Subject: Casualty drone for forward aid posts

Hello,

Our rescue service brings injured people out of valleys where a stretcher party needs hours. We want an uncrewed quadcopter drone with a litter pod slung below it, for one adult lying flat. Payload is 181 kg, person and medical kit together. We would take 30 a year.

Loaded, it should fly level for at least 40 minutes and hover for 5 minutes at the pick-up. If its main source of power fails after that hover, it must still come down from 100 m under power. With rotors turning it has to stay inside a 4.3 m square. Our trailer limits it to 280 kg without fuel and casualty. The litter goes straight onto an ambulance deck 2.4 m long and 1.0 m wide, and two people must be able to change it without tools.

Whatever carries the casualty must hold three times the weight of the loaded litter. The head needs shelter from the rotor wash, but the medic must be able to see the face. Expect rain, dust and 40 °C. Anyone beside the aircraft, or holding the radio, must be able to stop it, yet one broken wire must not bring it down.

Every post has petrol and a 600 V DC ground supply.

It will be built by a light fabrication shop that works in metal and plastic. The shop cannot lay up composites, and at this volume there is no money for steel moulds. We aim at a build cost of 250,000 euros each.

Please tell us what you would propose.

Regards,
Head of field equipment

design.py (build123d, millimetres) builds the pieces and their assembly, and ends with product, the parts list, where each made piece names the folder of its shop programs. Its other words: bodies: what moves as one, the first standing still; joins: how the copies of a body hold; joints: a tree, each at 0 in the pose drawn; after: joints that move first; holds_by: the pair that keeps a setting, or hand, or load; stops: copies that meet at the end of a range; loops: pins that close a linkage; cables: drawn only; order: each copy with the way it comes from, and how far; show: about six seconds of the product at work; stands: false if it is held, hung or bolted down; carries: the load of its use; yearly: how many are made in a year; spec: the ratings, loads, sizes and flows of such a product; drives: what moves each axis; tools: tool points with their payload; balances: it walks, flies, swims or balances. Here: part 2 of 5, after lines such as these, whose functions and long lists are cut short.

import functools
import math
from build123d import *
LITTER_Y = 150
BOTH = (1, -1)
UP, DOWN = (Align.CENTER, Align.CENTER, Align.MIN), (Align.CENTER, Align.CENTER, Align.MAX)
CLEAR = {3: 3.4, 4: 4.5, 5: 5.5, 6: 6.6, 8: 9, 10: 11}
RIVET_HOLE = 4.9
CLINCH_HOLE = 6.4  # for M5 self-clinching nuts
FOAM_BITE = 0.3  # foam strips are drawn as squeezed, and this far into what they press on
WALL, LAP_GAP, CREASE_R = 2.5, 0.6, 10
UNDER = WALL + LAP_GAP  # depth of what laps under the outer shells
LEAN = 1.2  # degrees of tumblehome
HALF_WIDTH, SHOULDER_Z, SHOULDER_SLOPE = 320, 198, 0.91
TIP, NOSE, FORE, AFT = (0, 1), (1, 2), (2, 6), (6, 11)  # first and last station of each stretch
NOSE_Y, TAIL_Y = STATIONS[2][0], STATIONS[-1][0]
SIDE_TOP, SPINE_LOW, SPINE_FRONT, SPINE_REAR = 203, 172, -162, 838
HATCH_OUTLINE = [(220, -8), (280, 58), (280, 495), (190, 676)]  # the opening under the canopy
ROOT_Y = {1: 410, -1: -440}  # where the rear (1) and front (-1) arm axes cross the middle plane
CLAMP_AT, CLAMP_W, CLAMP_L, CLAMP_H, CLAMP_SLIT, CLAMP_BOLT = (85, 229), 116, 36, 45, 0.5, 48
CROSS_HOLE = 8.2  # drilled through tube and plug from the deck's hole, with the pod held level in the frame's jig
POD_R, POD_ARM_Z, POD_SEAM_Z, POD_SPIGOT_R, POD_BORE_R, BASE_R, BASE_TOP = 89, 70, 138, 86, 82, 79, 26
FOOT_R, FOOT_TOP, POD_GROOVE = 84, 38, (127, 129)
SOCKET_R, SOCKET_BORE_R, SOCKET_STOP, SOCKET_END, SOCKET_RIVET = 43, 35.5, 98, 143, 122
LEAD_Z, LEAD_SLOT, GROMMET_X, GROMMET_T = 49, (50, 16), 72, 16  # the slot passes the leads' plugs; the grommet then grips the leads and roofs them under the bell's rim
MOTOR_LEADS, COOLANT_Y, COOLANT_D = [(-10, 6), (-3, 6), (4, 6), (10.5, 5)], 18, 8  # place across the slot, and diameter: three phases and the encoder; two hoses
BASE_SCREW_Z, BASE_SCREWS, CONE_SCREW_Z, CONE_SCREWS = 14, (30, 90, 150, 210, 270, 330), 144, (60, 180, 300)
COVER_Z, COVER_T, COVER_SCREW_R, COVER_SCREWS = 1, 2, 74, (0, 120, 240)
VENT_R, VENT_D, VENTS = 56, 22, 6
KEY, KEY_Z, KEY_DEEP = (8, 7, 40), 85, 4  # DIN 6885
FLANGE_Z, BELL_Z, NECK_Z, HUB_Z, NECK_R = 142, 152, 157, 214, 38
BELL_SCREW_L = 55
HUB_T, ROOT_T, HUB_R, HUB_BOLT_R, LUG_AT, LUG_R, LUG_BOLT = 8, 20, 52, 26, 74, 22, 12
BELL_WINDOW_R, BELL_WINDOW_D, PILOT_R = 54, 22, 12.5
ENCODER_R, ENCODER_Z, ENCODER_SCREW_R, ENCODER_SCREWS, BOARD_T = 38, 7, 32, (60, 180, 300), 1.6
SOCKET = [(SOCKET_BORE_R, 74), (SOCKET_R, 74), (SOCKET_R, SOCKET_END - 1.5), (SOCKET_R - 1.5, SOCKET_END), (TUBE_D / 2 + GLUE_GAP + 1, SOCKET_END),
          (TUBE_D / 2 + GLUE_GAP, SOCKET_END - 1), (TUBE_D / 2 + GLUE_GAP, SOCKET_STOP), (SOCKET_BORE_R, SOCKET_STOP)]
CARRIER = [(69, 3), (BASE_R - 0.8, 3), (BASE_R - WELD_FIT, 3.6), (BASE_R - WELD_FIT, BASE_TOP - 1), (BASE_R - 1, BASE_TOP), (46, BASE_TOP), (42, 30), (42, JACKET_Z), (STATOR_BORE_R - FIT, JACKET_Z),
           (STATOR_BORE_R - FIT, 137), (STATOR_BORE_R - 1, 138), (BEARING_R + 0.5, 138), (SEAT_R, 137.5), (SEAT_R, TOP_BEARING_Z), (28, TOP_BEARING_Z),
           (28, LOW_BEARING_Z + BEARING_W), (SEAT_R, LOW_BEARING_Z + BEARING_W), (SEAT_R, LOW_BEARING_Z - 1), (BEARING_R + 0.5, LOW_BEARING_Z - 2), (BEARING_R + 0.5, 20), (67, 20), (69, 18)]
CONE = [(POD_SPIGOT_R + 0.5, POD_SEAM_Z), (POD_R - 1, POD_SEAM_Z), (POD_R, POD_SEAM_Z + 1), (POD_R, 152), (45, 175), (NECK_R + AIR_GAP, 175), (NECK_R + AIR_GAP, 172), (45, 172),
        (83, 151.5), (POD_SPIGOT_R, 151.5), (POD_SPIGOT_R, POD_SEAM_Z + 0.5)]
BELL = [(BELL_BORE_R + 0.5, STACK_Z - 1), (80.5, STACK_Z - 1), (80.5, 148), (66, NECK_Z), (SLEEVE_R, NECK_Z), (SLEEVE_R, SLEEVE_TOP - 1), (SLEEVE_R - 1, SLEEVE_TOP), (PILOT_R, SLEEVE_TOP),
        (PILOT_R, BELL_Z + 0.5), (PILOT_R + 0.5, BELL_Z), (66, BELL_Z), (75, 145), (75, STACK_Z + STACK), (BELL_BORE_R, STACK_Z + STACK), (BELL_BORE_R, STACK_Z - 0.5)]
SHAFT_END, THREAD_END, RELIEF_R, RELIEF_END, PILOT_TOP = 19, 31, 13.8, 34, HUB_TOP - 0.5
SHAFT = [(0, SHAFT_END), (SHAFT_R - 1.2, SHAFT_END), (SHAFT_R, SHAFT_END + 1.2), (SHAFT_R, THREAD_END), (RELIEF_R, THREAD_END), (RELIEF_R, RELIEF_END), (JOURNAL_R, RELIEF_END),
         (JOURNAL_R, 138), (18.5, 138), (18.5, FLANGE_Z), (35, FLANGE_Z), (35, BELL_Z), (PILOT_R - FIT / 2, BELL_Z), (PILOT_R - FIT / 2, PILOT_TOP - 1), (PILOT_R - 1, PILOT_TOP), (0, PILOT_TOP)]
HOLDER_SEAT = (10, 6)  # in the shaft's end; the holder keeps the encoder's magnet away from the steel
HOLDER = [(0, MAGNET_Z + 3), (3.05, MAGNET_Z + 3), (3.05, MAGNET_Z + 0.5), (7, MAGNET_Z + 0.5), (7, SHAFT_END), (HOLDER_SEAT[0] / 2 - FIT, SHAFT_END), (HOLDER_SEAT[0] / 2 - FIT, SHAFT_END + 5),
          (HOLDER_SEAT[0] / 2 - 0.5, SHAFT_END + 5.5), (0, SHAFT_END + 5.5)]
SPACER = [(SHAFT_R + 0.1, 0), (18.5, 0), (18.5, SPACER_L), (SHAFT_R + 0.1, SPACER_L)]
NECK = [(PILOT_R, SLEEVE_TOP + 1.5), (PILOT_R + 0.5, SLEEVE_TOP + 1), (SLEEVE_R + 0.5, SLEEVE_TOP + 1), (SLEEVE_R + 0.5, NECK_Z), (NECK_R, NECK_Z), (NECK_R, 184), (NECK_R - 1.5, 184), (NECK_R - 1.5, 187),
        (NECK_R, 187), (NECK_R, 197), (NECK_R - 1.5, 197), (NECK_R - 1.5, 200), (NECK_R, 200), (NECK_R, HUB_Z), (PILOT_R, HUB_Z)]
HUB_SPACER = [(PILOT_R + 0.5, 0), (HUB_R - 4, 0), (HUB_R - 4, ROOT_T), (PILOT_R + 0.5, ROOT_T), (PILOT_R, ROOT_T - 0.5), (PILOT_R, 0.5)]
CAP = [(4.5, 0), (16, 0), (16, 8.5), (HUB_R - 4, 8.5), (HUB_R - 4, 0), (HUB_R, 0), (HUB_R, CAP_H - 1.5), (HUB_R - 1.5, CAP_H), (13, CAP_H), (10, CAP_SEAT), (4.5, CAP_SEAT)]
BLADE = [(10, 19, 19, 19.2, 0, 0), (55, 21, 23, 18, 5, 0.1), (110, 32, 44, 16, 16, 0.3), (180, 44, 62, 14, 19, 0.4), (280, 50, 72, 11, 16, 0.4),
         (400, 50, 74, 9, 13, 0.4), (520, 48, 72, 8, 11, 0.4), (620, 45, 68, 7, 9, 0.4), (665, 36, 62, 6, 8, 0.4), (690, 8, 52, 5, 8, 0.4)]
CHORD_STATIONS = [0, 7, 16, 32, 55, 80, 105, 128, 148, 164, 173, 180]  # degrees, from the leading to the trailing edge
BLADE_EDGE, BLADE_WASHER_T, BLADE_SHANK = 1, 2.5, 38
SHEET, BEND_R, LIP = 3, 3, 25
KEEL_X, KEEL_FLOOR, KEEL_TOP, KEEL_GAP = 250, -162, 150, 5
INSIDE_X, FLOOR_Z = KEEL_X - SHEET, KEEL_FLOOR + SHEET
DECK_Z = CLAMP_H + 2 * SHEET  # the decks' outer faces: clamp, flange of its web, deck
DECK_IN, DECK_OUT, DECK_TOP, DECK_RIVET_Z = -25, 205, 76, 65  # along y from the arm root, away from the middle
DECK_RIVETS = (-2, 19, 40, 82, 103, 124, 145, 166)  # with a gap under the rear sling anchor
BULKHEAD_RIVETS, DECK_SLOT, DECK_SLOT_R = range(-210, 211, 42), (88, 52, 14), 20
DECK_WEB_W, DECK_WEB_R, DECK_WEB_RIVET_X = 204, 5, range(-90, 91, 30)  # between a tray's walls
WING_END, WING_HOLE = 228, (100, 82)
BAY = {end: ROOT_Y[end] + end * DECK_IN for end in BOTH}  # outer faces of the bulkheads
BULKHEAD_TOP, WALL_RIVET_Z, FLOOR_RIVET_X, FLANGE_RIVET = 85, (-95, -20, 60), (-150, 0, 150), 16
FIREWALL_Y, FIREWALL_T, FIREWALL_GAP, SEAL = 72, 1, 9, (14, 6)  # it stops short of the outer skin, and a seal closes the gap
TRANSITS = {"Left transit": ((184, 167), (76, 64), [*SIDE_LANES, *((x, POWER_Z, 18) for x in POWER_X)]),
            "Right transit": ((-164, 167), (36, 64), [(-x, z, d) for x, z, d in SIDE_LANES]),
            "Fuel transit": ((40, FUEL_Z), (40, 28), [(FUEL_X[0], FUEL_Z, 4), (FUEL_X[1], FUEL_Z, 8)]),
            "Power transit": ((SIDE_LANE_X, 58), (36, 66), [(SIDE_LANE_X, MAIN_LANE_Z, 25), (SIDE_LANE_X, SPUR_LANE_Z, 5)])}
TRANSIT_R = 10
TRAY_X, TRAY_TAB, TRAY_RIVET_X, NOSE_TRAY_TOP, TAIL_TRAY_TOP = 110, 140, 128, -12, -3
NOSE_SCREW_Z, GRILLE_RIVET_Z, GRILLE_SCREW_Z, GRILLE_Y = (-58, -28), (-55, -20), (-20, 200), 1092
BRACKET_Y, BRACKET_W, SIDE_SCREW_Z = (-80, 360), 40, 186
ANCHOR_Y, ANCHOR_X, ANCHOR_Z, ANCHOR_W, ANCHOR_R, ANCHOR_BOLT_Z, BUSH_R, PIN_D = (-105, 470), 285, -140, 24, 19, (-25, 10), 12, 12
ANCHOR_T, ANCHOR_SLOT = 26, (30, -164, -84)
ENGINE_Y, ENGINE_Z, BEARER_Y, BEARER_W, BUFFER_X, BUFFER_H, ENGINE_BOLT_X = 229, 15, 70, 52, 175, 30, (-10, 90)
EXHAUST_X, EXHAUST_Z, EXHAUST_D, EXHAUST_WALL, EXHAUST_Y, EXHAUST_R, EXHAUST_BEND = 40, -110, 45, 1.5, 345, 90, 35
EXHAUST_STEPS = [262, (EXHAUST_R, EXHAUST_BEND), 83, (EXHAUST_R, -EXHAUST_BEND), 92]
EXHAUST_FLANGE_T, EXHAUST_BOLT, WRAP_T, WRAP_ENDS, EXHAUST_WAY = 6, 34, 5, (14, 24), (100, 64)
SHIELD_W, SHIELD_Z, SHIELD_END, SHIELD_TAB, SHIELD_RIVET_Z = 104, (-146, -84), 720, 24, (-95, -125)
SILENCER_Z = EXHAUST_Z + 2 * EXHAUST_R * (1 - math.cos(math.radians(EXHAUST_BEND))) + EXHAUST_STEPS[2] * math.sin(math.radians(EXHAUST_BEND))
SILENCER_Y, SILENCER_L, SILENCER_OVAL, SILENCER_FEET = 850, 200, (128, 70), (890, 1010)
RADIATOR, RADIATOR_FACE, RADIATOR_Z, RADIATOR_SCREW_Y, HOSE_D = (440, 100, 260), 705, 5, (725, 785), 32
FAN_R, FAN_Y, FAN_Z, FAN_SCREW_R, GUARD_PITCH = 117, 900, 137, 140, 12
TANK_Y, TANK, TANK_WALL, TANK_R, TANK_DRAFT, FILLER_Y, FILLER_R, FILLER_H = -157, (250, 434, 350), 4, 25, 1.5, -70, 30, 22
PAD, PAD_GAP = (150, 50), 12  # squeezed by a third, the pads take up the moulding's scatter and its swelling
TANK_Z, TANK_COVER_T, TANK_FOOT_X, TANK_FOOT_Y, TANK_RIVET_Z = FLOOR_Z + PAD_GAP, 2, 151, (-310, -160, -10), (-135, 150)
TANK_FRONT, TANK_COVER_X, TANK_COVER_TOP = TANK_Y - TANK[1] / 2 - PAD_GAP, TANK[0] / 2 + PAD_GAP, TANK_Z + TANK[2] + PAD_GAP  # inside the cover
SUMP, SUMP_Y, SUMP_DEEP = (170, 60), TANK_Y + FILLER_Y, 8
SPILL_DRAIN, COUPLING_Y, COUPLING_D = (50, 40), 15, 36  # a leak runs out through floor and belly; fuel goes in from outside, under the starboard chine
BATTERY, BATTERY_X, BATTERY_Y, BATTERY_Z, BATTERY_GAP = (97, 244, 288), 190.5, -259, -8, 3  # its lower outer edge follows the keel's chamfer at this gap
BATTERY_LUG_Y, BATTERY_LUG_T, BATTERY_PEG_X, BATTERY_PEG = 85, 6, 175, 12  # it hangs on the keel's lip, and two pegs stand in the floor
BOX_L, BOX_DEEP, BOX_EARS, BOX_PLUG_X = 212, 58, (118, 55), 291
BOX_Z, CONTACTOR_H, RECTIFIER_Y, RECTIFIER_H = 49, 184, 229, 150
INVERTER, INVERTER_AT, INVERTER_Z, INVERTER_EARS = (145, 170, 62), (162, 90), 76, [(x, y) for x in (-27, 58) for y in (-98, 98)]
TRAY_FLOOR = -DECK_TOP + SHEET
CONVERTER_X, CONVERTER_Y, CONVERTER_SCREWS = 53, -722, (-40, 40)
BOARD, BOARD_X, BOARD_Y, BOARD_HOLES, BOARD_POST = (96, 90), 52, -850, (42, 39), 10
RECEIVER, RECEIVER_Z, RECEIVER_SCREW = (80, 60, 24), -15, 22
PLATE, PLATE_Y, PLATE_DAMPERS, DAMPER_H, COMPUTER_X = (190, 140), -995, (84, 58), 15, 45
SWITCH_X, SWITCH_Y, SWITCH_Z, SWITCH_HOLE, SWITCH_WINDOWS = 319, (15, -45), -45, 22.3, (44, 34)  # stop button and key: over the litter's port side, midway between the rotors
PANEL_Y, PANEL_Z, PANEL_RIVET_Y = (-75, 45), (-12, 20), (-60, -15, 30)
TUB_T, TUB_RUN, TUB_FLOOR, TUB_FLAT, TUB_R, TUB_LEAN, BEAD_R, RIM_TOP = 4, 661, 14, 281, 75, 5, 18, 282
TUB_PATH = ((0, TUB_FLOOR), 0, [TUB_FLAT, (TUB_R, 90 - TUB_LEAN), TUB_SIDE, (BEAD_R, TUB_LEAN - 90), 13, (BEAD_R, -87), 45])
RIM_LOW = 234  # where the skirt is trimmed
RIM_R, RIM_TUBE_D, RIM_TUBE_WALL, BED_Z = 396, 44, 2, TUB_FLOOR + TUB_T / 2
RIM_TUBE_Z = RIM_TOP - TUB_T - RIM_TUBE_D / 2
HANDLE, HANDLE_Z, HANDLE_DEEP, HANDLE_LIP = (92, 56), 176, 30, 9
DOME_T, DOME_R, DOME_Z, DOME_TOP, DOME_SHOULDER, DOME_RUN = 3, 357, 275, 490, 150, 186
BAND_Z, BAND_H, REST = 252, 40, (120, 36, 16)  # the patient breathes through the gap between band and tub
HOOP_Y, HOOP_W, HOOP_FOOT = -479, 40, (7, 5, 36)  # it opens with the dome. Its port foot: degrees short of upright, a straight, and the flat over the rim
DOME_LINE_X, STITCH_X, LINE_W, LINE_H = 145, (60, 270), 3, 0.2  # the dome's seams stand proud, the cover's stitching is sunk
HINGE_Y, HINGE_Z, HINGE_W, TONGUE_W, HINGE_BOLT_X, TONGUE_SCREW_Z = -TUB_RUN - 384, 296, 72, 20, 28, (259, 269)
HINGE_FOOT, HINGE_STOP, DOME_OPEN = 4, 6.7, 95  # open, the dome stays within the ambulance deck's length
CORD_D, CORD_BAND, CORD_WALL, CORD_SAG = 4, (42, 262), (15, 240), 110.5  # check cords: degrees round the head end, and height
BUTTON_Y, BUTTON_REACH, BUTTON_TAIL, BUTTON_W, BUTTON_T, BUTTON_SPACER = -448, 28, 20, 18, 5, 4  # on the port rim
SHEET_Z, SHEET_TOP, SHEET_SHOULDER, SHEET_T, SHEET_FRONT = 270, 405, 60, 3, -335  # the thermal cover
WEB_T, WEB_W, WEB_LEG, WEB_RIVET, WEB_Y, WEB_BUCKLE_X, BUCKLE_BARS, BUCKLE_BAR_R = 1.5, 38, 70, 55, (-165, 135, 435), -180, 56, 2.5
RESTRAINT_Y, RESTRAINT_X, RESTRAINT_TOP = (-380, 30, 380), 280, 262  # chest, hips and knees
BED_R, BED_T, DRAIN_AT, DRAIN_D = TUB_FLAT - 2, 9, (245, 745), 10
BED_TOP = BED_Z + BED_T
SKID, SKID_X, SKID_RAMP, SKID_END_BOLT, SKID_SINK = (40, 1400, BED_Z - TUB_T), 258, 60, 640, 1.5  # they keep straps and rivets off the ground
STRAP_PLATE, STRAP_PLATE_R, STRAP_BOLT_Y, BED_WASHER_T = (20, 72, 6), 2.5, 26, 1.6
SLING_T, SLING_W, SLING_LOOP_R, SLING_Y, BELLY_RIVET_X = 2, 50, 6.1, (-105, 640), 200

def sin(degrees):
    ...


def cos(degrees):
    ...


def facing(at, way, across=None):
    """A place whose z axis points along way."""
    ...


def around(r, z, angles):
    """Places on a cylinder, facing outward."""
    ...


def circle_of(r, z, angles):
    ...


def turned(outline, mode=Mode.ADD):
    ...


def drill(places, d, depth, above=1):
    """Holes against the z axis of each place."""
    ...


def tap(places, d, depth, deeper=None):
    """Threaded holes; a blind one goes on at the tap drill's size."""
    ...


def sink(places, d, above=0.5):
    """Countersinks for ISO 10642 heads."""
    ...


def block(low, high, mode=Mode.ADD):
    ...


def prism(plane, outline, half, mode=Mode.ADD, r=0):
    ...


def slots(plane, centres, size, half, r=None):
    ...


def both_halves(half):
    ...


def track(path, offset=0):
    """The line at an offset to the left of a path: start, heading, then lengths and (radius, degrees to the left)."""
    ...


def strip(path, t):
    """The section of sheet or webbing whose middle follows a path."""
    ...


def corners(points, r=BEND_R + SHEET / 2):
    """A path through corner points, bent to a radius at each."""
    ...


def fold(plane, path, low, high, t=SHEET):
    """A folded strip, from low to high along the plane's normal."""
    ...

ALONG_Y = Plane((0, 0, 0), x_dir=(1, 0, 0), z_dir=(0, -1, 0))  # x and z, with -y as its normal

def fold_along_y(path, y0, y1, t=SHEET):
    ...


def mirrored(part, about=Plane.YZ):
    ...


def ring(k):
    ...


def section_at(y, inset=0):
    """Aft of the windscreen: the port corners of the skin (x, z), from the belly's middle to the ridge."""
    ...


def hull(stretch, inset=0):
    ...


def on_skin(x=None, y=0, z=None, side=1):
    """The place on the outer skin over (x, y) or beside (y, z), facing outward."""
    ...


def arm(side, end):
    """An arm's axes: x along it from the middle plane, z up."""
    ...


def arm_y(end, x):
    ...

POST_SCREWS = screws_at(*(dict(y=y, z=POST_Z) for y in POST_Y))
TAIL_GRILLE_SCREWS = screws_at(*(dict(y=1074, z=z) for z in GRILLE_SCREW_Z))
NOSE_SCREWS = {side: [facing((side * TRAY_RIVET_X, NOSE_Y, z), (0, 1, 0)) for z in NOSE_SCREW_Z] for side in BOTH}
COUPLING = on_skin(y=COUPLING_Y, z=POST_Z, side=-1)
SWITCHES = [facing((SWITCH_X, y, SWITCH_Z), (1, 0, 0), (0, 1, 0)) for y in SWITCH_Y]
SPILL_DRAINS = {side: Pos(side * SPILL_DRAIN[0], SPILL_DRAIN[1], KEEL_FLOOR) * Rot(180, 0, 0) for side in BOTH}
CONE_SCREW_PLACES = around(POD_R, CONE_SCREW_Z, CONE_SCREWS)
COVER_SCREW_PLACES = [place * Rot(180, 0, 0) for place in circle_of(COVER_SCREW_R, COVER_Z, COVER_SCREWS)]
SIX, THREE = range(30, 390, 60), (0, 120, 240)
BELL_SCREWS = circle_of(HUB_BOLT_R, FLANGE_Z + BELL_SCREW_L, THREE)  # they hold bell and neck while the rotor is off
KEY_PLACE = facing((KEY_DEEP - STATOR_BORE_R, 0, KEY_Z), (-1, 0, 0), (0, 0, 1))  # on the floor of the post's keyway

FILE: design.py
def make_arm_socket():
    """About the arm's axis, which is its z; the pod's axis is its y. The weld fills the notch at the housing's step."""
    with BuildPart() as socket:
        turned(SOCKET)
        Cylinder(FOOT_R, 100, rotation=(90, 0, 0), mode=Mode.SUBTRACT)
        drill([facing((0, FOOT_TOP - POD_ARM_Z, 0), (0, -1, 0))], 2 * POD_R, 100, 0)
        drill(around(SOCKET_R, SOCKET_RIVET, (0, 180)), RIVET_HOLE, 8)
    return socket.part


def make_lead_grommet():
    """Slit from one end, so that it closes round the leads."""
    with BuildPart() as grommet:
        with BuildSketch():
            SlotOverall(*LEAD_SLOT)
            for across, d in (*MOTOR_LEADS, (-COOLANT_Y, COOLANT_D), (COOLANT_Y, COOLANT_D)):
                with Locations((across, 0)):
                    Circle(d / 2, mode=Mode.SUBTRACT)
            with Locations((-COOLANT_Y, 0)):
                Rectangle(LEAD_SLOT[0], 0.6, align=(Align.MIN, Align.CENTER), mode=Mode.SUBTRACT)
        extrude(amount=GROMMET_T)
    return grommet.part


def make_stator_carrier():
    with BuildPart() as carrier:
        turned(CARRIER)
        drill(circle_of(VENT_R, BASE_TOP, range(0, 360, 360 // VENTS)), VENT_D, 7, 4)
        slots(Plane(KEY_PLACE).offset(KEY_DEEP), [(0, 0)], (KEY[2], KEY[0]), KEY_DEEP)
        tap(around(BASE_R, BASE_SCREW_Z, BASE_SCREWS), 5, 12)
        tap([place * Pos(0, 0, -COVER_T) for place in COVER_SCREW_PLACES], 4, 10, 13)
    return carrier.part


def make_pod_cone():
    with BuildPart() as cone:
        turned(CONE)
        drill(CONE_SCREW_PLACES, CLEAR[3], 4)
        sink(CONE_SCREW_PLACES, 3)
    return cone.part


def make_pod_cover():
    with BuildPart() as cover:
        with BuildSketch():
            Circle(BASE_R - 0.5)
            with PolarLocations(VENT_R - 1, 24):
                SlotOverall(24, 5, mode=Mode.SUBTRACT)
        extrude(amount=COVER_T)
        drill(circle_of(COVER_SCREW_R, COVER_T, COVER_SCREWS), CLEAR[4], COVER_T)
        drill(circle_of(ENCODER_SCREW_R, COVER_T, ENCODER_SCREWS), 4.2, COVER_T)
    return cover.part


def make_encoder_board():
    with BuildPart() as board:
        Cylinder(ENCODER_R, BOARD_T, align=UP)
        drill(circle_of(ENCODER_SCREW_R, BOARD_T, ENCODER_SCREWS), 3.2, BOARD_T)
    return board.part


def make_bell():
    with BuildPart() as bell:
        turned(BELL)
        drill(circle_of(HUB_BOLT_R, NECK_Z, SIX), 8.2, 8)
        drill(circle_of(HUB_BOLT_R, NECK_Z, THREE), CLEAR[6], 8)
        drill(circle_of(BELL_WINDOW_R, NECK_Z, SIX), BELL_WINDOW_D, 15)
    return bell.part


def make_rotor_shaft():
    with BuildPart() as shaft:
        turned(SHAFT)
        tap(circle_of(HUB_BOLT_R, BELL_Z, SIX), 8, BELL_Z - FLANGE_Z)
        tap(circle_of(HUB_BOLT_R, BELL_Z, THREE), 6, BELL_Z - FLANGE_Z)
        tap([Pos(0, 0, PILOT_TOP)], 8, 16, 21)
        drill([Pos(0, 0, SHAFT_END) * Rot(180, 0, 0)], *HOLDER_SEAT)
    return shaft.part


def make_magnet_holder():
    with BuildPart() as holder:
        turned(HOLDER)
    return holder.part


def make_bearing_spacer():
    with BuildPart() as spacer:
        turned(SPACER)
    return spacer.part


def make_hub_neck():
    with BuildPart() as neck:
        turned(NECK)
        drill(circle_of(HUB_BOLT_R, HUB_Z, SIX), 8.2, HUB_Z - NECK_Z)
        drill(BELL_SCREWS, CLEAR[6], BELL_SCREW_L)
        drill(BELL_SCREWS, 11, 0, HUB_Z - NECK_Z)
    return neck.part


def hub_outline():
    with BuildSketch() as outline:
        Circle(HUB_R)
        with PolarLocations(LUG_AT / 2, 3):
            SlotCenterToCenter(LUG_AT, 2 * LUG_R)
        fillet([v for v in outline.vertices() if abs(math.hypot(v.X, v.Y) - HUB_R) < 0.1 and abs(v.Y) > 1], 10)
    return outline.sketch


def make_hub_plate():
    with BuildPart() as plate:
        extrude(hub_outline(), HUB_T)
        drill([Pos(0, 0, HUB_T)], 2 * PILOT_R, HUB_T)
        drill(circle_of(HUB_BOLT_R, HUB_T, SIX), 8.2, HUB_T)
        drill(circle_of(LUG_AT, HUB_T, THREE), LUG_BOLT + 0.05, HUB_T)
    return plate.part


def make_hub_spacer():
    with BuildPart() as spacer:
        turned(HUB_SPACER)
        drill(circle_of(HUB_BOLT_R, ROOT_T, SIX), 8.2, ROOT_T)
    return spacer.part


def make_hub_cap():
    with BuildPart() as cap:
        turned(CAP)
    return cap.part


def aerofoil(x, ahead, behind, thick, pitch, egg):
    """A blade's section. Its leading edge is at +y, and its back is fuller than its face."""
    sides = []
    for way, share in ((1, 0.5 + 0.3 * egg), (-1, 0.5 - 0.3 * egg)):
        points = []
        for angle in CHORD_STATIONS:
            y = (ahead - behind) / 2 + (ahead + behind) / 2 * cos(angle)
            height = BLADE_EDGE / 2 * math.tanh(8 * sin(angle)) + share * (thick - BLADE_EDGE) * sin(angle) ** 1.15 * (1 + egg * cos(angle))
            points.append(Vector(x, y, y * math.tan(math.radians(pitch)) + way * height))
        sides.append(Edge.make_spline(points, parameters=CHORD_STATIONS))
    return Face(Wire(sides))


def make_anticlockwise_blade():
    with BuildPart() as blade:
        loft([aerofoil(*row) for row in BLADE])
        Cylinder(LUG_R, ROOT_T)
        drill([Pos(0, 0, ROOT_T / 2)], LUG_BOLT + 0.05, ROOT_T)
    return blade.part


def make_clockwise_blade():
    return mirrored(make_anticlockwise_blade(), Plane.XZ)


# ---------------------------------------------------------------- Frame
def chamfer_corners(inset):
    """Where a line that lies inset from the belly's chamfer meets the middles of the keel's floor and wall."""
    belly, chine = ring(AFT[0] + 1)[1:3]
    way = (chine - belly).normalized()
    start = belly + Vector(-way.Z, 0, way.X) * inset
    low, high = KEEL_FLOOR + SHEET / 2, KEEL_X - SHEET / 2
    return [(start.X + (low - start.Z) * way.X / way.Z, low), (high, start.Z + (high - start.X) * way.Z / way.X)]


def deck_place(end, level):
    """The upper (1) or lower (-1) deck at one end."""
    return Pos(0, ROOT_Y[end], 0) * Rot(0, 0, 90 - 90 * end) * Rot(0, 90 - 90 * level, 0)


def bulkhead_place(end):
    """Its outer face on y = 0, its flanges toward -y."""
    return Pos(0, BAY[end], 0) * Rot(0, 0, 90 - 90 * end)


FIREWALL_PLACE = Pos(0, FIREWALL_Y, 0) * Rot(0, 0, 180)


def frame_rivets():
    """On the keel's outside, for a bulkhead's flanges."""
    return [*(facing((side * KEEL_X, -FLANGE_RIVET, z), (side, 0, 0)) for side in BOTH for z in WALL_RIVET_Z),
            *(facing((x, -FLANGE_RIVET, KEEL_FLOOR), (0, 0, -1)) for x in FLOOR_RIVET_X)]


DECK_SIDE_RIVETS = [facing((side * KEEL_X, y, DECK_RIVET_Z), (side, 0, 0)) for side in BOTH for y in DECK_RIVETS]
DECK_INNER_RIVETS = [facing((x, DECK_IN - SHEET, DECK_RIVET_Z), (0, -1, 0)) for x in BULKHEAD_RIVETS]
DECK_OUTER_RIVETS = [facing((side * TRAY_RIVET_X, DECK_OUT + SHEET, DECK_RIVET_Z), (0, 1, 0)) for side in BOTH]
DECK_WEB_RIVETS = [facing((x, DECK_OUT + SHEET, DECK_RIVET_Z), (0, 1, 0)) for x in DECK_WEB_RIVET_X]
DECK_WEB_HOLES = [Rot(0, turn, 0) * rivet for turn in (0, 180) for rivet in DECK_WEB_RIVETS]
DECKS = [deck_place(end, level) for end in (-1, 1) for level in (-1, 1)]
KEEL_RIVETS = [deck * rivet for deck in DECKS for rivet in DECK_SIDE_RIVETS] + [bulkhead_place(end) * rivet for end in BOTH for rivet in frame_rivets()]
FIREWALL_RIVETS = [FIREWALL_PLACE * rivet for rivet in frame_rivets()]
WING_RIVETS = [rivet * Pos(0, 0, FIREWALL_T) for rivet in FIREWALL_RIVETS[:2 * len(WALL_RIVET_Z)]]  # these hold the firewall's outer pieces too
BRACKET_RIVET_X, BRACKET_RIVET_Y = KEEL_X + 14, (-10, 10)
BRACKET_RIVETS = [Pos(side * BRACKET_RIVET_X, y + dy, KEEL_TOP + SHEET) for side in BOTH for y in BRACKET_Y for dy in BRACKET_RIVET_Y]
GRILLE_RIVETS = [facing((side * TRAY_RIVET_X, GRILLE_Y, z), (0, 1, 0)) for side in BOTH for z in GRILLE_RIVET_Z]
ANCHORS = [Pos(0, y, 0) * Rot(0, 0, 90 - 90 * side) for side in BOTH for y in ANCHOR_Y]
ANCHOR_BOLTS = [facing((KEEL_X + ANCHOR_T, 0, z), (1, 0, 0)) for z in ANCHOR_BOLT_Z]
BATTERY_LUGS = [Pos(BRACKET_RIVET_X, end * BATTERY_LUG_Y, KEEL_TOP) for end in BOTH]
BATTERY_PEGS = [Pos(BATTERY_PEG_X, end * BATTERY_LUG_Y, FLOOR_Z) for end in BOTH]
BATTERIES = [Pos(0, BATTERY_Y, 0) * Rot(0, 0, 90 - 90 * side) for side in BOTH]
BOXES = [facing((KEEL_X, y, BOX_Z), (1, 0, 0), (0, 1, 0)) for y in (BATTERY_Y, RECTIFIER_Y)]
BOX_HOLES = [Pos(x * BOX_EARS[0], y * BOX_EARS[1], 0) for x in BOTH for y in BOTH]
BUFFERS = [Pos(side * BUFFER_X, ENGINE_Y + end * BEARER_Y, FLOOR_Z) for side in BOTH for end in BOTH]
TANK_FEET = [Pos(side * TANK_FOOT_X, y, FLOOR_Z) for side in BOTH for y in TANK_FOOT_Y]
TANK_RIVETS = [facing((side * (TANK_COVER_X + TANK_COVER_T), TANK_FRONT + 12, z), (side, 0, 0)) for side in BOTH for z in TANK_RIVET_Z]
PANEL_RIVETS = [facing((KEEL_X + SHEET, y, PANEL_Z[1] - 12), (1, 0, 0)) for y in PANEL_RIVET_Y]
SHIELD_RIVETS = [facing((EXHAUST_X + side * (SHIELD_W + SHIELD_TAB + 4) / 2, BAY[1] + FIREWALL_T, z), (0, 1, 0)) for side in BOTH for z in SHIELD_RIVET_Z]
BULKHEAD_HOLES = [*(Pos(0, -DECK_IN, 0) * Rot(0, turn, 0) * rivet for turn in (0, 180) for rivet in DECK_INNER_RIVETS), *(Pos(0, -BAY[1], 0) * rivet for rivet in SHIELD_RIVETS)]
FAN_SCREWS = [facing((FAN_SCREW_R * cos(a), GRILLE_Y, FAN_Z + FAN_SCREW_R * sin(a)), (0, 1, 0)) for a in range(45, 360, 90)]
INVERTER_HOLES = [Pos(side * (INVERTER_AT[0] + x), INVERTER_AT[1] + y, DECK_Z) for side in BOTH for x, y in INVERTER_EARS]


def make_keel():
    """Floor and both side webs, folded from one sheet. The frame's rivet holes are drilled after bending, in one jig."""
    middle = KEEL_TOP - SHEET / 2
    low, high = chamfer_corners(WALL + KEEL_GAP + SHEET / 2)
    half = [low, high, (high[0], middle), (KEEL_X + LIP, middle)]
    with BuildPart() as keel:
        fold_along_y(corners([*((-x, z) for x, z in half[::-1]), *half]), BAY[-1], BAY[1])
        for side in BOTH:
            wall = Plane.YZ.offset(side * (KEEL_X - SHEET / 2))
            for end in BOTH:
                tip, root = ROOT_Y[end] + end * WING_END, BAY[end]
                prism(wall, [(root, -115), (root + end * 120, -DECK_TOP - 4), (tip, -DECK_TOP - 4), (tip, DECK_TOP + 4), (root + end * 120, DECK_TOP + 4), (root, 135)], SHEET / 2)
                slots(wall, [(arm_y(end, KEEL_X), 0)], WING_HOLE, 5)
        drill(SPILL_DRAINS.values(), 8, SHEET + 1)
        drill([COUPLING], COUPLING_D + 0.5, 12)
        slots(Plane.XY.offset(KEEL_FLOOR), [(0, y) for y in (140, 229, 318)], (260, 50), 5)
        slots(Plane.YZ.offset(-KEEL_X), [(y, 20) for y in (140, 229, 318)], (60, 140), 5, r=25)
        drill(KEEL_RIVETS + FIREWALL_RIVETS + BRACKET_RIVETS + PANEL_RIVETS, RIVET_HOLE, 2 * SHEET + 1)
        drill([anchor * bolt for anchor in ANCHORS for bolt in ANCHOR_BOLTS], 10.2, ANCHOR_T + SHEET + 1)
        drill([battery * lug for battery in BATTERIES for lug in BATTERY_LUGS], CLINCH_HOLE, SHEET + 1)
        drill([battery * peg for battery in BATTERIES for peg in BATTERY_PEGS], BATTERY_PEG + 0.8, SHEET + 1)
        drill([box * hole for box in BOXES for hole in BOX_HOLES] + TANK_FEET, CLINCH_HOLE, SHEET + 1)
        drill(BUFFERS, CLEAR[8], SHEET + 1)
        drill(POST_SCREWS[1] + POST_SCREWS[-1], 7.1, 12)
    return keel.part


def clamp_places(side, end):
    return [arm(side, end) * Pos(at, 0, 0) for at in CLAMP_AT]


def clamp_bolts(side, end):
    return [clamp * Pos(0, y * CLAMP_BOLT, DECK_Z) for clamp in clamp_places(side, end) for y in BOTH]


def make_deck():
    """Drawn as the upper rear one, about the arm roots."""
    z, x = DECK_Z - SHEET / 2, INSIDE_X - SHEET / 2
    near, far, relief = DECK_IN + SHEET / 2, DECK_OUT - SHEET / 2, SHEET + BEND_R + 2
    local = Pos(0, -ROOT_Y[1], 0)
    with BuildPart() as deck:
        fold_along_y(corners([(-x, DECK_TOP), (-x, z), (x, z), (x, DECK_TOP)]), DECK_IN + relief, DECK_OUT - relief)
        fold(Plane.YZ, corners([(near, DECK_TOP), (near, z), (far, z), (far, DECK_TOP)]), relief - INSIDE_X, INSIDE_X - relief)
        slots(Plane.XY.offset(z), [(0, DECK_SLOT[2])], DECK_SLOT[:2], 5, r=DECK_SLOT_R)
        drill([local * bolt for side in BOTH for bolt in clamp_bolts(side, 1)], 10.5, SHEET)
        drill([local * clamp_places(side, 1)[0] * Pos(0, 0, DECK_Z) for side in BOTH], CROSS_HOLE, SHEET)
        drill(INVERTER_HOLES, CLINCH_HOLE, SHEET)
        drill(DECK_SIDE_RIVETS + DECK_INNER_RIVETS + DECK_OUTER_RIVETS + DECK_WEB_RIVETS, RIVET_HOLE, 2 * SHEET + 1)
    return deck.part


def make_deck_web():
    """Ties the outer flanges of an upper and a lower deck into a box, which takes the twist that yawing puts into the frame. Drawn as the rear one."""
    with BuildPart() as web:
        with BuildSketch(Plane.XZ.offset(-DECK_OUT - SHEET)):
            RectangleRounded(DECK_WEB_W, 2 * DECK_TOP, DECK_WEB_R)
        extrude(amount=SHEET)
        drill(DECK_WEB_HOLES, RIVET_HOLE, SHEET + 1)
    return web.part


def flanged_wall(t, top):
    """A wall across the keel, with flanges to its sides and floor."""
    x, r = INSIDE_X - t / 2, max(t, 2) + t / 2
    low, high = chamfer_corners(WALL + KEEL_GAP + SHEET + 2)
    fold(Plane.XY, corners([(-x, -LIP - 2), (-x, -t / 2), (x, -t / 2), (x, -LIP - 2)], r), -112, top, t)
    fold(Plane.YZ, corners([(-LIP - 2, FLOOR_Z + t / 2), (-t / 2, FLOOR_Z + t / 2), (-t / 2, 0)], r), -185, 185, t)
    edge = [Vector(low) + (Vector(high) - Vector(low)) * share for share in (0.21, 0.8)]
    prism(Plane.XZ.offset(t / 2), both_halves([(185, edge[0].Y), *((point.X, point.Y) for point in edge), (edge[1].X, 0)]), t / 2)
    drill(frame_rivets(), RIVET_HOLE, 2 * SHEET + 1)


def make_bulkhead():
    with BuildPart() as bulkhead:
        flanged_wall(SHEET, BULKHEAD_TOP)
        slots(Plane.XZ, [(EXHAUST_X, EXHAUST_Z)], EXHAUST_WAY, 5)
        slots(Plane.XZ, [(x, 0) for x in (-150, 0, 150)], (110, 64), 5)
        drill(BULKHEAD_HOLES, RIVET_HOLE, SHEET + 2)
    return bulkhead.part


def firewall_x(z):
    """Its edge beside the skin's side wall."""
    chine, top = section_at(FIREWALL_Y, FIREWALL_GAP)[2:4]
    return chine.X + (top.X - chine.X) * (z - chine.Y) / (top.Y - chine.Y)


def make_firewall():
    """Shuts fuel and batteries off from the engine bay. Its joints with the keel take a bead of fire sealant"""
    *_, top, roof, ridge = ((point.X, point.Y) for point in section_at(FIREWALL_Y, FIREWALL_GAP))
    low, high = KEEL_TOP - SHEET - 1, KEEL_TOP + 1
    with BuildPart() as firewall:
        flanged_wall(FIREWALL_T, low)
        prism(Plane.XZ.offset(FIREWALL_T / 2), both_halves([(INSIDE_X - 6, low), (INSIDE_X - 6, high), (firewall_x(high), high), top, roof, (1, ridge[1])]), FIREWALL_T / 2)
        for (x, z), size, _ in TRANSITS.values():
            if abs(x) < KEEL_X:
                slots(Plane.XZ, [(-x, z)], size, 2, r=TRANSIT_R)
    return firewall.part


def outer_firewall():
    """Between the keel's port wall and the skin."""
    belly, chine = section_at(FIREWALL_Y, FIREWALL_GAP)[1:3]
    t, x, y = FIREWALL_T, KEEL_X + 6, FIREWALL_Y + FIREWALL_T / 2
    foot, top, lip = belly.Y + (chine.Y - belly.Y) * (x - belly.X) / (chine.X - belly.X), KEEL_TOP - SHEET - 0.5, KEEL_X + LIP + 1
    with BuildPart() as wall:
        fold(Plane.XY, corners([(KEEL_X + t / 2, FIREWALL_Y + LIP + 2), (KEEL_X + t / 2, y), (x + 4, y)], 2.5), -112, top - 4, t)
        prism(Plane.XZ.offset(-y), [(x, foot), (chine.X, chine.Y), (firewall_x(KEEL_TOP), KEEL_TOP), (lip, KEEL_TOP), (lip, top), (x, top)], t / 2)
        drill(WING_RIVETS, RIVET_HOLE, 2)
    return wall.part


def make_left_firewall():
    middle, size, _ = TRANSITS["Power transit"]
    with BuildPart() as wall:
        add(outer_firewall())
        slots(Plane.XZ.offset(-FIREWALL_Y), [middle], size, 2, r=TRANSIT_R)
    return wall.part


def make_right_firewall():
    return mirrored(outer_firewall())


def make_firewall_seal():
    """A sponge strip round the firewall's front face and under the keel, as the shells squeeze it."""
    wide, thick = SEAL
    low, high = chamfer_corners(WALL + KEEL_GAP)
    belly, chine, *upper = ((point.X, point.Y) for point in section_at(FIREWALL_Y, wide)[1:])
    rise = (high[1] - low[1]) / (high[0] - low[0])
    hatch_z = SHOULDER_Z + (HALF_WIDTH - HATCH_OUTLINE[1][0]) / SHOULDER_SLOPE
    face = Plane.XZ.offset(thick / 2 - FIREWALL_Y)
    with BuildPart() as seal:
        add(hull(AFT, WALL - FOAM_BITE))
        block((-400, FIREWALL_Y - thick, -200), (400, FIREWALL_Y, 400), Mode.INTERSECT)
        prism(face, both_halves([(low[0] - SHEET / 2 / rise, KEEL_FLOOR), (KEEL_X, high[1] + SHEET / 2 * rise), (KEEL_X, belly[1] + (KEEL_X - belly[0]) * rise), chine, *upper[:2], (1, upper[2][1])]), thick, Mode.SUBTRACT)
        add(Pos(0, FIREWALL_Y, SPINE_LOW - 1) * Box(800, 40, hatch_z - SPINE_LOW + 2, align=UP, mode=Mode.PRIVATE) - hull(AFT, UNDER + WALL - FOAM_BITE), mode=Mode.SUBTRACT)
    return seal.part


def tray(root, tip, top, slope_end):
    """A channel that stands out from the decks, with tabs at both ends; its walls fall to the height top at slope_end."""
    x, way, z, inset = TRAY_X - SHEET / 2, math.copysign(1, tip - root), -DECK_TOP + SHEET / 2, SHEET + BEND_R + 2
    a, b, low = root + way * SHEET / 2, tip - way * SHEET / 2, -DECK_TOP + 5
    fold_along_y(corners([(-x, -50), (-x, z), (x, z), (x, -50)]), root + way * 16, tip - way * 16)
    for side in BOTH:
        fold(Plane.XY, corners([(side * TRAY_TAB, a), (side * x, a), (side * x, a + way * 12)]), low, DECK_TOP)
        fold(Plane.XY, corners([(side * TRAY_TAB, b), (side * x, b), (side * x, b - way * 12)]), low + 3, top)
        prism(Plane.YZ.offset(side * x), [(root + way * inset, low + 3), (tip - way * inset, low + 3), (tip - way * inset, top), (slope_end, top),
                                          (root + way * 14, DECK_TOP), (root + way * inset, DECK_TOP)], SHEET / 2)
    drill(tray_rivets(int(way)), RIVET_HOLE, SHEET + 1)


def tray_rivets(end):
    return [deck_place(end, level) * rivet for level in BOTH for rivet in DECK_OUTER_RIVETS]


def on_tray(x, y):
    return Pos(x, y, TRAY_FLOOR)


def under_tray(x, y):
    return Pos(x, y, -DECK_TOP) * Rot(180, 0, 0)


CONVERTER_SCREW_PLACES = [under_tray(side * CONVERTER_X, CONVERTER_Y + y) for side in BOTH for y in CONVERTER_SCREWS]

RECEIVER_PLACE = facing((-TRAY_X, BOARD_Y, RECEIVER_Z), (-1, 0, 0), (0, -1, 0))
RECEIVER_HOLES = [Pos(side * RECEIVER_SCREW, 0, 0) * Rot(180, 0, 0) for side in BOTH]
RECEIVER_SCREWS = [RECEIVER_PLACE * hole * Pos(0, 0, SHEET) for hole in RECEIVER_HOLES]
BOARD_POSTS = [on_tray(side * BOARD_X + x * BOARD_HOLES[0], BOARD_Y + y * BOARD_HOLES[1]) for side in BOTH for x in BOTH for y in BOTH]
DAMPERS = [on_tray(x * PLATE_DAMPERS[0], PLATE_Y + y * PLATE_DAMPERS[1]) for x in BOTH for y in BOTH]
SILENCER_SCREWS = [under_tray(EXHAUST_X, y) for y in SILENCER_FEET]
RADIATOR_SCREWS = [Pos(side * TRAY_RIVET_X, y, RADIATOR_Z - SHEET) * Rot(180, 0, 0) for side in BOTH for y in RADIATOR_SCREW_Y]


def make_nose_tray():
    with BuildPart() as nose_tray:
        tray(ROOT_Y[-1] - DECK_OUT, NOSE_Y, NOSE_TRAY_TOP, NOSE_Y + 14)
        slots(Plane.XY.offset(TRAY_FLOOR), [(0, BOARD_Y), (0, PLATE_Y)], (110, 50), 5)
        drill(CONVERTER_SCREW_PLACES + RECEIVER_SCREWS + DAMPERS, CLEAR[4], SHEET)
        drill(BOARD_POSTS, 4.2, SHEET)
        drill(NOSE_SCREWS[1] + NOSE_SCREWS[-1], CLEAR[5], 1, SHEET + 1)
    return nose_tray.part


def make_tail_tray():
    root, x, shelf = ROOT_Y[1] + DECK_OUT, TRAY_X - SHEET / 2, RADIATOR_Z - SHEET / 2
    with BuildPart() as tail_tray:
        tray(root, GRILLE_Y - SHEET, TAIL_TRAY_TOP, RADIATOR_FACE - 10)
        for side in BOTH:
            fold_along_y(corners([(side * x, TAIL_TRAY_TOP - 5), (side * x, shelf), (side * TRAY_TAB, shelf)]), RADIATOR_FACE, RADIATOR_FACE + RADIATOR[1])
        slots(Plane.XY.offset(TRAY_FLOOR), [(EXHAUST_X, root)], (66, 340), 5, r=20)
        drill(SILENCER_SCREWS + RADIATOR_SCREWS, CLEAR[6], SHEET)
        drill(GRILLE_RIVETS, RIVET_HOLE, 2 * SHEET + 1)
    return tail_tray.part


def make_switch_panel():
    """Stands off the keel's port wall, close behind the shell."""
    (web, top), foot, face = PANEL_Z, KEEL_X + SHEET / 2, SWITCH_X - SHEET / 2
    with BuildPart() as panel:
        fold_along_y(corners([(foot, top), (foot, web), (face, web), (face, SWITCH_Z - 22)]), *PANEL_Y)
        drill(SWITCHES, SWITCH_HOLE, 5)
        drill(PANEL_RIVETS, RIVET_HOLE, SHEET + 1)
    return panel.part


def make_tail_grille():
    """Closes the tail, carries the fan's duct, and lets out air and exhaust."""
    middle = GRILLE_Y - SHEET / 2
    with BuildPart() as grille:
        prism(Plane.XZ.offset(-middle), [(x, z) for x, z in both_halves([(100, -86), (140, -64), (140, 248), (126, 265)])], SHEET / 2)
        for side in BOTH:
            seat = Plane(TAIL_GRILLE_SCREWS[side][0])
            upright = Vector(side * -sin(LEAN), 0, cos(LEAN))  # the bend line leans with the skin
            way = upright.cross(seat.z_dir).normalized()
            inside = seat.origin - seat.z_dir * (UNDER + SHEET / 2)
            corner = inside + way * ((middle - inside.Y) / way.Y)
            section = Plane(corner, x_dir=Vector(0, 1, 0).cross(upright), z_dir=upright)
            leg = section.to_local_coords(corner + way * math.copysign(36, -way.Y))
            fold(section, corners([(-side * 40, 0), (0, 0), (leg.X, leg.Y)]), -25, 245)
        drill([facing((0, GRILLE_Y, FAN_Z), (0, 1, 0))], 2 * FAN_R, 5)
        drill(FAN_SCREWS, CLEAR[6], 5)
        drill([facing((EXHAUST_X, GRILLE_Y, SILENCER_Z), (0, 1, 0))], EXHAUST_D + 15, 5)
        drill(GRILLE_RIVETS, RIVET_HOLE, SHEET + 1)
        drill(TAIL_GRILLE_SCREWS[1] + TAIL_GRILLE_SCREWS[-1], CLINCH_HOLE, 8)
    return grille.part


BRACKET_DEPTH = UNDER + WALL + 0.15  # below the outer skin


def make_skin_bracket():
    seat = Plane(on_skin(y=0, z=SIDE_SCREW_Z))
    at, z = seat.origin - seat.z_dir * (BRACKET_DEPTH + SHEET / 2), KEEL_TOP + SHEET / 2
    leg = [(at.X - (height - at.Z) * math.tan(math.radians(LEAN)), height) for height in (z, SIDE_SCREW_Z + 8)]
    with BuildPart() as bracket:
        fold_along_y(corners([(KEEL_X + 3, z), *leg]), -BRACKET_W / 2, BRACKET_W / 2)
        drill([Pos(BRACKET_RIVET_X, y, KEEL_TOP + SHEET) for y in BRACKET_RIVET_Y], RIVET_HOLE, SHEET)
        drill([seat.location], CLINCH_HOLE, 12)
    return bracket.part


def anchor_outline():
    with BuildSketch() as outline:
        Polygon((KEEL_X, 26), (KEEL_X, -92), (ANCHOR_X - 12, ANCHOR_Z), (ANCHOR_X + 16, ANCHOR_Z), (KEEL_X + ANCHOR_T, -60), (KEEL_X + ANCHOR_T, 26), align=None)
        with Locations((ANCHOR_X, ANCHOR_Z)):
            Circle(ANCHOR_R)
        fillet([v for v in outline.vertices() if -135 < v.Y < -50 and v.X > KEEL_X], 12)
        fillet(outline.vertices().group_by(Axis.Y)[-1], 3)
    return outline.sketch


def make_sling_anchor():
    with BuildPart() as anchor:
        extrude(ALONG_Y * anchor_outline(), ANCHOR_W / 2, both=True)
        drill([facing((ANCHOR_X, ANCHOR_W / 2, ANCHOR_Z), (0, 1, 0))], 2 * BUSH_R, ANCHOR_W)
        drill(ANCHOR_BOLTS, 10.2, ANCHOR_T)
    return anchor.part


def make_anchor_doubler():
    with BuildPart() as doubler:
        with BuildSketch():
            RectangleRounded(44, 76, 10)
        extrude(amount=SHEET)
        drill([Pos(0, z - sum(ANCHOR_BOLT_Z) / 2, SHEET) for z in ANCHOR_BOLT_Z], 10.2, SHEET)
    return doubler.part


def make_engine_bearer():
    y, z = BEARER_W / 2 - SHEET / 2, -SHEET / 2
    with BuildPart() as bearer:
        fold(Plane.YZ, corners([(-y, -22), (-y, z), (y, z), (y, -22)]), -BUFFER_X - 20, BUFFER_X + 20)
        drill([Pos(x, 0, 0) for x in (-BUFFER_X, BUFFER_X, *ENGINE_BOLT_X)], CLEAR[8], SHEET)
    return bearer.part


def make_avionics_plate():
    with BuildPart() as plate:
        with BuildSketch():
            RectangleRounded(*PLATE, 12)
        extrude(amount=SHEET)
        drill([Pos(x * PLATE_DAMPERS[0], y * PLATE_DAMPERS[1], SHEET) for x in BOTH for y in BOTH], CLEAR[4], SHEET)
    return plate.part


def make_stop_board():
    with BuildPart() as board:
        Box(*BOARD, BOARD_T, align=UP)
        drill([Pos(x * BOARD_HOLES[0], y * BOARD_HOLES[1], BOARD_T) for x in BOTH for y in BOTH], 3.2, BOARD_T)
    return board.part


def tank_body(inset=0):
    """Widest at half height, where its mould parts."""
    wide, long, high = TANK
    with BuildPart() as body:
        with BuildSketch(Plane.XY.offset(high / 2)) as waist:
            RectangleRounded(wide - 2 * inset, long - 2 * inset, 2 * TANK_R - inset)
        for way in BOTH:
            extrude(waist.sketch, way * (high / 2 - inset), taper=TANK_DRAFT)
        fillet(body.edges().group_by(Axis.Z)[0] + body.edges().group_by(Axis.Z)[-1], TANK_R - inset)
        with Locations((0, FILLER_Y, high - 10)):
            Cone(FILLER_R + 1 - inset, FILLER_R - inset, FILLER_H + 10 - inset, align=UP)
        with BuildSketch(Plane.XY.offset(inset)) as sump:
            with Locations((0, SUMP_Y - TANK_Y)):
                SlotOverall(*(size - 1 - 2 * inset for size in SUMP))
        extrude(sump.sketch, -SUMP_DEEP, taper=3)
        fillet(body.edges().group_by(Axis.Z)[0] + body.edges().group_by(Axis.Z)[-1], 6 - inset)
        if inset:
            roots = [body.faces().filter_by(Plane.XY).sort_by(Axis.Z)[k].inner_wires()[0] for k in (1, -2)]
            fillet([edge for root in roots for edge in root.edges()], inset)
    return body.part


def make_fuel_tank():
    with BuildPart() as tank:
        add(tank_body())
        add(tank_body(TANK_WALL), mode=Mode.SUBTRACT)
        drill([Pos(0, FILLER_Y, TANK[2] + FILLER_H)], 2 * FILLER_R - 16, 10)
    return tank.part


def make_tank_cover():
    """Shuts the tank off from the batteries and the 600 V cables, and holds it down on its pads."""
    t = TANK_COVER_T
    x, r, high = TANK_COVER_X + t / 2, TANK_R + PAD_GAP + t / 2, TANK_COVER_TOP - FLOOR_Z
    half = [(r, -90), high - r - 3, (3, 90), TANK_FOOT_X + 10 - x - 3]
    with BuildPart() as cover:
        fold_along_y(((-TANK_FOOT_X - 10, FLOOR_Z + t / 2), 0, [*half[::-1], 2 * (x - r), *half]), TANK_FRONT - t, FIREWALL_Y - 0.5, t)
        drill([foot * Pos(0, 0, t) for foot in TANK_FEET], CLEAR[5], t)
        drill([Pos(0, SUMP_Y, TANK_COVER_TOP + t)], 2 * FILLER_R + 10, t)
        drill(TANK_RIVETS, RIVET_HOLE, t + 1)
    return cover.part


def make_tank_end():
    """Closes the cover's front."""
    t, r, top = TANK_COVER_T, TANK_R + PAD_GAP, TANK_COVER_TOP - 0.5
    x, y, inner = TANK_COVER_X - t / 2, TANK_FRONT - t / 2, TANK_COVER_X - 3 * t
    with BuildPart() as end:
        fold(Plane.XY, corners([(-x, y + LIP), (-x, y), (x, y), (x, y + LIP)], 3), FLOOR_Z + 0.5, top - r, t)
        with BuildSketch(Plane.XZ.offset(-y)) as crown:
            with Locations((0, top - r)):
                Rectangle(2 * inner, r, align=(Align.CENTER, Align.MIN))
            fillet(crown.vertices().group_by(Axis.Y)[-1], r - 5)
        extrude(crown.sketch, t / 2, both=True)
        drill(TANK_RIVETS, RIVET_HOLE, 2 * t + 1)
    return end.part


def make_tank_pad():
    """Foam tape, as the tank squeezes it."""
    with BuildPart() as pad:
        Box(*PAD, PAD_GAP + FOAM_BITE, align=UP)
    return pad.part


EXHAUST_PORT = facing((EXHAUST_X, EXHAUST_Y, EXHAUST_Z), (0, 1, 0), (1, 0, 0))
EXHAUST_BOLTS = [Pos(side * EXHAUST_BOLT, 0, EXHAUST_FLANGE_T) for side in BOTH]


def port_outline():
    with BuildSketch() as outline:
        Circle(EXHAUST_D / 2 + 6)
        SlotCenterToCenter(2 * EXHAUST_BOLT, 20)
    return outline.sketch


def make_exhaust_flange():
    with BuildPart() as flange:
        extrude(port_outline(), EXHAUST_FLANGE_T)
        drill([Pos(0, 0, EXHAUST_FLANGE_T)], EXHAUST_D + 0.3, EXHAUST_FLANGE_T)
        drill(EXHAUST_BOLTS, CLEAR[6], EXHAUST_FLANGE_T)
    return flange.part


def along_exhaust(bore, outside, short=(0, 0)):
    """A tube on the exhaust's route, short of its two ends."""
    steps = [EXHAUST_STEPS[0] - short[0], *EXHAUST_STEPS[1:-1], EXHAUST_STEPS[-1] - short[1]]
    with BuildSketch(Plane.XZ.offset(-short[0])) as section:
        Circle(outside / 2)
        Circle(bore / 2, mode=Mode.SUBTRACT)
    sweep(section.sketch, path=Plane.YZ * Wire(track(((short[0], 0), 0, steps))))


def make_exhaust_pipe():
    with BuildPart() as pipe:
        along_exhaust(EXHAUST_D - 2 * EXHAUST_WALL, EXHAUST_D)
    return pipe.part


def make_exhaust_wrap():
    """Keeps the pipe's heat from the frame and the shells."""
    with BuildPart() as wrap:
        along_exhaust(EXHAUST_D + 0.1, EXHAUST_D + 2 * WRAP_T, WRAP_ENDS)
    return wrap.part


def make_heat_shield():
    """A bright channel under the pipe, in the stream from the inlets: the belly does not see the hot wrap."""
    t, (low, top), root = FIREWALL_T, SHIELD_Z, BAY[1]
    sides = [EXHAUST_X + side * SHIELD_W / 2 for side in BOTH]
    with BuildPart() as shield:
        fold_along_y(corners([(sides[0], top), (sides[0], low), (sides[1], low), (sides[1], top)], 2.5), root + 6, SHIELD_END, t)
        for side, x in zip(BOTH, sides):
            fold(Plane.XY, corners([(x + side * SHIELD_TAB, root + t / 2), (x, root + t / 2), (x, root + 12)], 2.5), low + 8, top, t)
        drill(SHIELD_RIVETS, RIVET_HOLE, t + 1)
    return shield.part


# ---------------------------------------------------------------- Litter
def stadium(section, front=-TUB_RUN, rear=TUB_RUN, ends=BOTH):
    """Runs a section (radius, height) along both sides and round the ends."""
    face = Plane.XZ * section
    for side in (face, face.mirror(Plane.YZ)):
        extrude(Pos(0, front, 0) * side, rear - front, dir=(0, 1, 0))
    for end in ends:
        y = rear if end > 0 else front
        revolve(Pos(0, y, 0) * (face if end > 0 else face.mirror(Plane.YZ)), Axis((0, y, 0), (0, 0, 1)), 180)


def wall_x(z):
    """The tub's inner wall."""
    r = TUB_R - TUB_T / 2
    return TUB_FLAT + r * cos(TUB_LEAN) + (z - TUB_FLOOR - TUB_R + r * sin(TUB_LEAN)) * math.tan(math.radians(TUB_LEAN))


def arch(half_width, z, top, r):
    """From the crown: a wide arc, then a shoulder of radius r that stands upright at height z. Gives the wide arc's radius and angle."""
    rise = top - z
    wide = ((half_width - r) ** 2 + rise ** 2 - r ** 2) / (2 * (rise - r))
    return wide, math.degrees(math.asin((half_width - r) / (wide - r)))


def arch_path(shape, inset, past=0, leg=0):
    wide, angle = arch(*shape)
    return (0, shape[2] - inset), 0, [(wide - inset, -angle), (shape[3] - inset, angle - 90 - past), *([leg] if leg else [])]


def whole(path):
    """A path that starts level at x = 0, with its mirror image before it."""
    end = track(path)[-1]
    way = end % 1
    return (-(end @ 1).X, (end @ 1).Y), math.degrees(math.atan2(-way.Y, way.X)), [*path[2][::-1], *path[2]]


def against_wall(z, top, r):
    """An arch whose outside runs down into the tub along its wall."""
    return wall_x(z) - r / cos(TUB_LEAN) + r, z, top, r


def leg_rivet(path, t, back, y, side=1):
    """On the inside of an arch's leg, facing into the tub."""
    leg = track(path, -t / 2)[-1]
    at, way = leg @ 1 - (leg % 1) * back, leg % 1
    return facing((side * at.X, y, at.Y), (side * way.Y, 0, -way.X))


DOME = (DOME_R, DOME_Z, DOME_TOP, DOME_SHOULDER)
WEB = against_wall(SHEET_Z, SHEET_TOP + WEB_T, SHEET_SHOULDER + WEB_T)
WEB_PATH = arch_path(WEB, WEB_T / 2, TUB_LEAN, WEB_LEG)
WEB_RIVETS = [leg_rivet(WEB_PATH, WEB_T, WEB_LEG - WEB_RIVET, y, side) for side in BOTH for y in WEB_Y]
STRAP_PLATES = [Pos(side * SKID_X, y, BED_TOP + BED_WASHER_T) for side in BOTH for y in RESTRAINT_Y]
STRAP_PLATE_HOLES = [Pos(0, end * STRAP_BOLT_Y, STRAP_PLATE[2]) for end in BOTH]
SKID_HOLES = [Pos(0, y, SKID_SINK) * Rot(180, 0, 0) for y in (*(y + end * STRAP_BOLT_Y for y in RESTRAINT_Y for end in BOTH), -SKID_END_BOLT, SKID_END_BOLT)]
BED_BOLTS = [Pos(side * SKID_X, hole.position.Y, BED_TOP) for side in BOTH for hole in SKID_HOLES]
DRAINS = [Pos(side * DRAIN_AT[0], end * DRAIN_AT[1], BED_TOP) for side in BOTH for end in BOTH]
LITTER_SLING_Y = [y - LITTER_Y for y in SLING_Y]
BELLY_RIVETS = [Pos(side * BELLY_RIVET_X, y, BED_Z - TUB_T - SLING_T) * Rot(180, 0, 0) for side in BOTH for y in LITTER_SLING_Y]
TUB_RIVETS = WEB_RIVETS + BELLY_RIVETS
BUTTON_SEAT = Pos(RIM_R, BUTTON_Y, RIM_TOP)
HINGE_BOLTS = [Pos(side * HINGE_BOLT_X, -TUB_RUN - RIM_R + 1, RIM_TOP + HINGE_FOOT) for side in BOTH]
TONGUE_SCREWS = [facing((0, -TUB_RUN - DOME_R, z), (0, 1, 0)) for z in TONGUE_SCREW_Z]
HANDLE_PLANE = Plane.XZ.offset(TUB_RUN + TUB_FLAT + TUB_R)


def round_head(r, angle, z):
    """On both sides of the head end, facing in."""
    return [facing((side * r * cos(angle), -TUB_RUN - r * sin(angle), z), (-side * cos(angle), sin(angle), 0)) for side in BOTH]


BAND_EYES, WALL_EYES = round_head(DOME_R, *CORD_BAND), round_head(wall_x(CORD_WALL[1]), *CORD_WALL)


def make_tub():
    with BuildSketch() as section:
        add(strip(TUB_PATH, TUB_T))
        with Locations((RIM_R, RIM_LOW)):
            Rectangle(100, 100, align=(Align.MIN, Align.MAX), mode=Mode.SUBTRACT)
    with BuildPart() as tub:
        stadium(section.face())
        slots(HANDLE_PLANE, [(0, HANDLE_Z)], HANDLE, 30, r=12)
        drill(TUB_RIVETS, RIVET_HOLE, 9)
        drill(BED_BOLTS, CLEAR[6], 20)
        drill([BUTTON_SEAT], CLEAR[6], 8)
        drill(DRAINS, DRAIN_D, 16)
        drill(WALL_EYES, CORD_D + 0.5, TUB_T + 2)
        drill(HINGE_BOLTS, CLEAR[5], 14)
    return tub.part


def make_rim_tube():
    """Half of the frame, drawn at the head end. Bedded in polyurethane, it fills the rim, and backs the skirt where the slings' buckles press on it"""
    route = Pos(0, 0, RIM_TUBE_Z) * Wire(track(((RIM_R, 0), -90, [TUB_RUN, (RIM_R, -180), TUB_RUN])))
    with BuildPart() as tube:
        with BuildSketch(Plane((RIM_R, 0, RIM_TUBE_Z), z_dir=(0, 1, 0))):
            Circle(RIM_TUBE_D / 2)
            Circle(RIM_TUBE_D / 2 - RIM_TUBE_WALL, mode=Mode.SUBTRACT)
        sweep(path=route)
        drill(HINGE_BOLTS, CLEAR[5], RIM_TUBE_D + 18)
        drill([BUTTON_SEAT], CLEAR[6], RIM_TUBE_D + 8)
    return tube.part


def make_handle_cup():
    """The recessed grip at the head end."""
    def wall(offset):
        low, high = HANDLE_Z - 60, HANDLE_Z + 60
        return Pos(0, -TUB_RUN, low) * Solid.make_cone(wall_x(low) + offset, wall_x(high) + offset, high - low)

    def pocket(grow, mode):
        with BuildSketch(HANDLE_PLANE.offset(-HANDLE_DEEP - grow)) as mouth:
            with Locations((0, HANDLE_Z)):
                RectangleRounded(HANDLE[0] + 2 * grow, HANDLE[1] + 2 * grow, 12 + grow)
        return extrude(mouth.sketch, 70, dir=(0, -1, 0), mode=mode)

    with BuildPart() as cup:
        pocket(HANDLE_LIP, Mode.ADD)
        add(wall(TUB_T + 0.1), mode=Mode.SUBTRACT)
        pocket(-0.5, Mode.ADD)
        pocket(-3.5, Mode.SUBTRACT)
        block((-HANDLE[0] / 2 + 2, -HANDLE_PLANE.origin.length - 30, HANDLE_Z + 2), (HANDLE[0] / 2 - 2, -HANDLE_PLANE.origin.length - 2, HANDLE_Z + 14))
        add(wall(TUB_T + 3), mode=Mode.INTERSECT)
    return cup.part


def seam_lines(shape, inset, across, lengthwise, low, width=LINE_W, **extent):
    """Narrow bands on an arched skin, above the height low."""
    with BuildPart() as lines:
        stadium(strip(arch_path(shape, inset), 2 * LINE_H), **extent)
        with BuildSketch(Plane.XY.offset(low)):
            with Locations(*[(side * x, 0) for side in BOTH for x in lengthwise]):
                Rectangle(width, 4 * TUB_RUN)
            for y in across:
                with Locations((0, y)):
                    Rectangle(4 * RIM_R, width)
        extrude(amount=DOME_TOP, mode=Mode.INTERSECT)
    return lines.part


def dome_seams(inside):
    """Beads in the formed sheet: a narrow rib on the tool leaves a wider one outside."""
    inset, width = (DOME_T, LINE_W / 3) if inside else (0, LINE_W)
    return seam_lines(DOME, inset, [-TUB_RUN - LINE_W], [DOME_LINE_X], BAND_Z + BAND_H + 4, width, rear=HOOP_Y - HOOP_W / 2 - 1, ends=[-1])
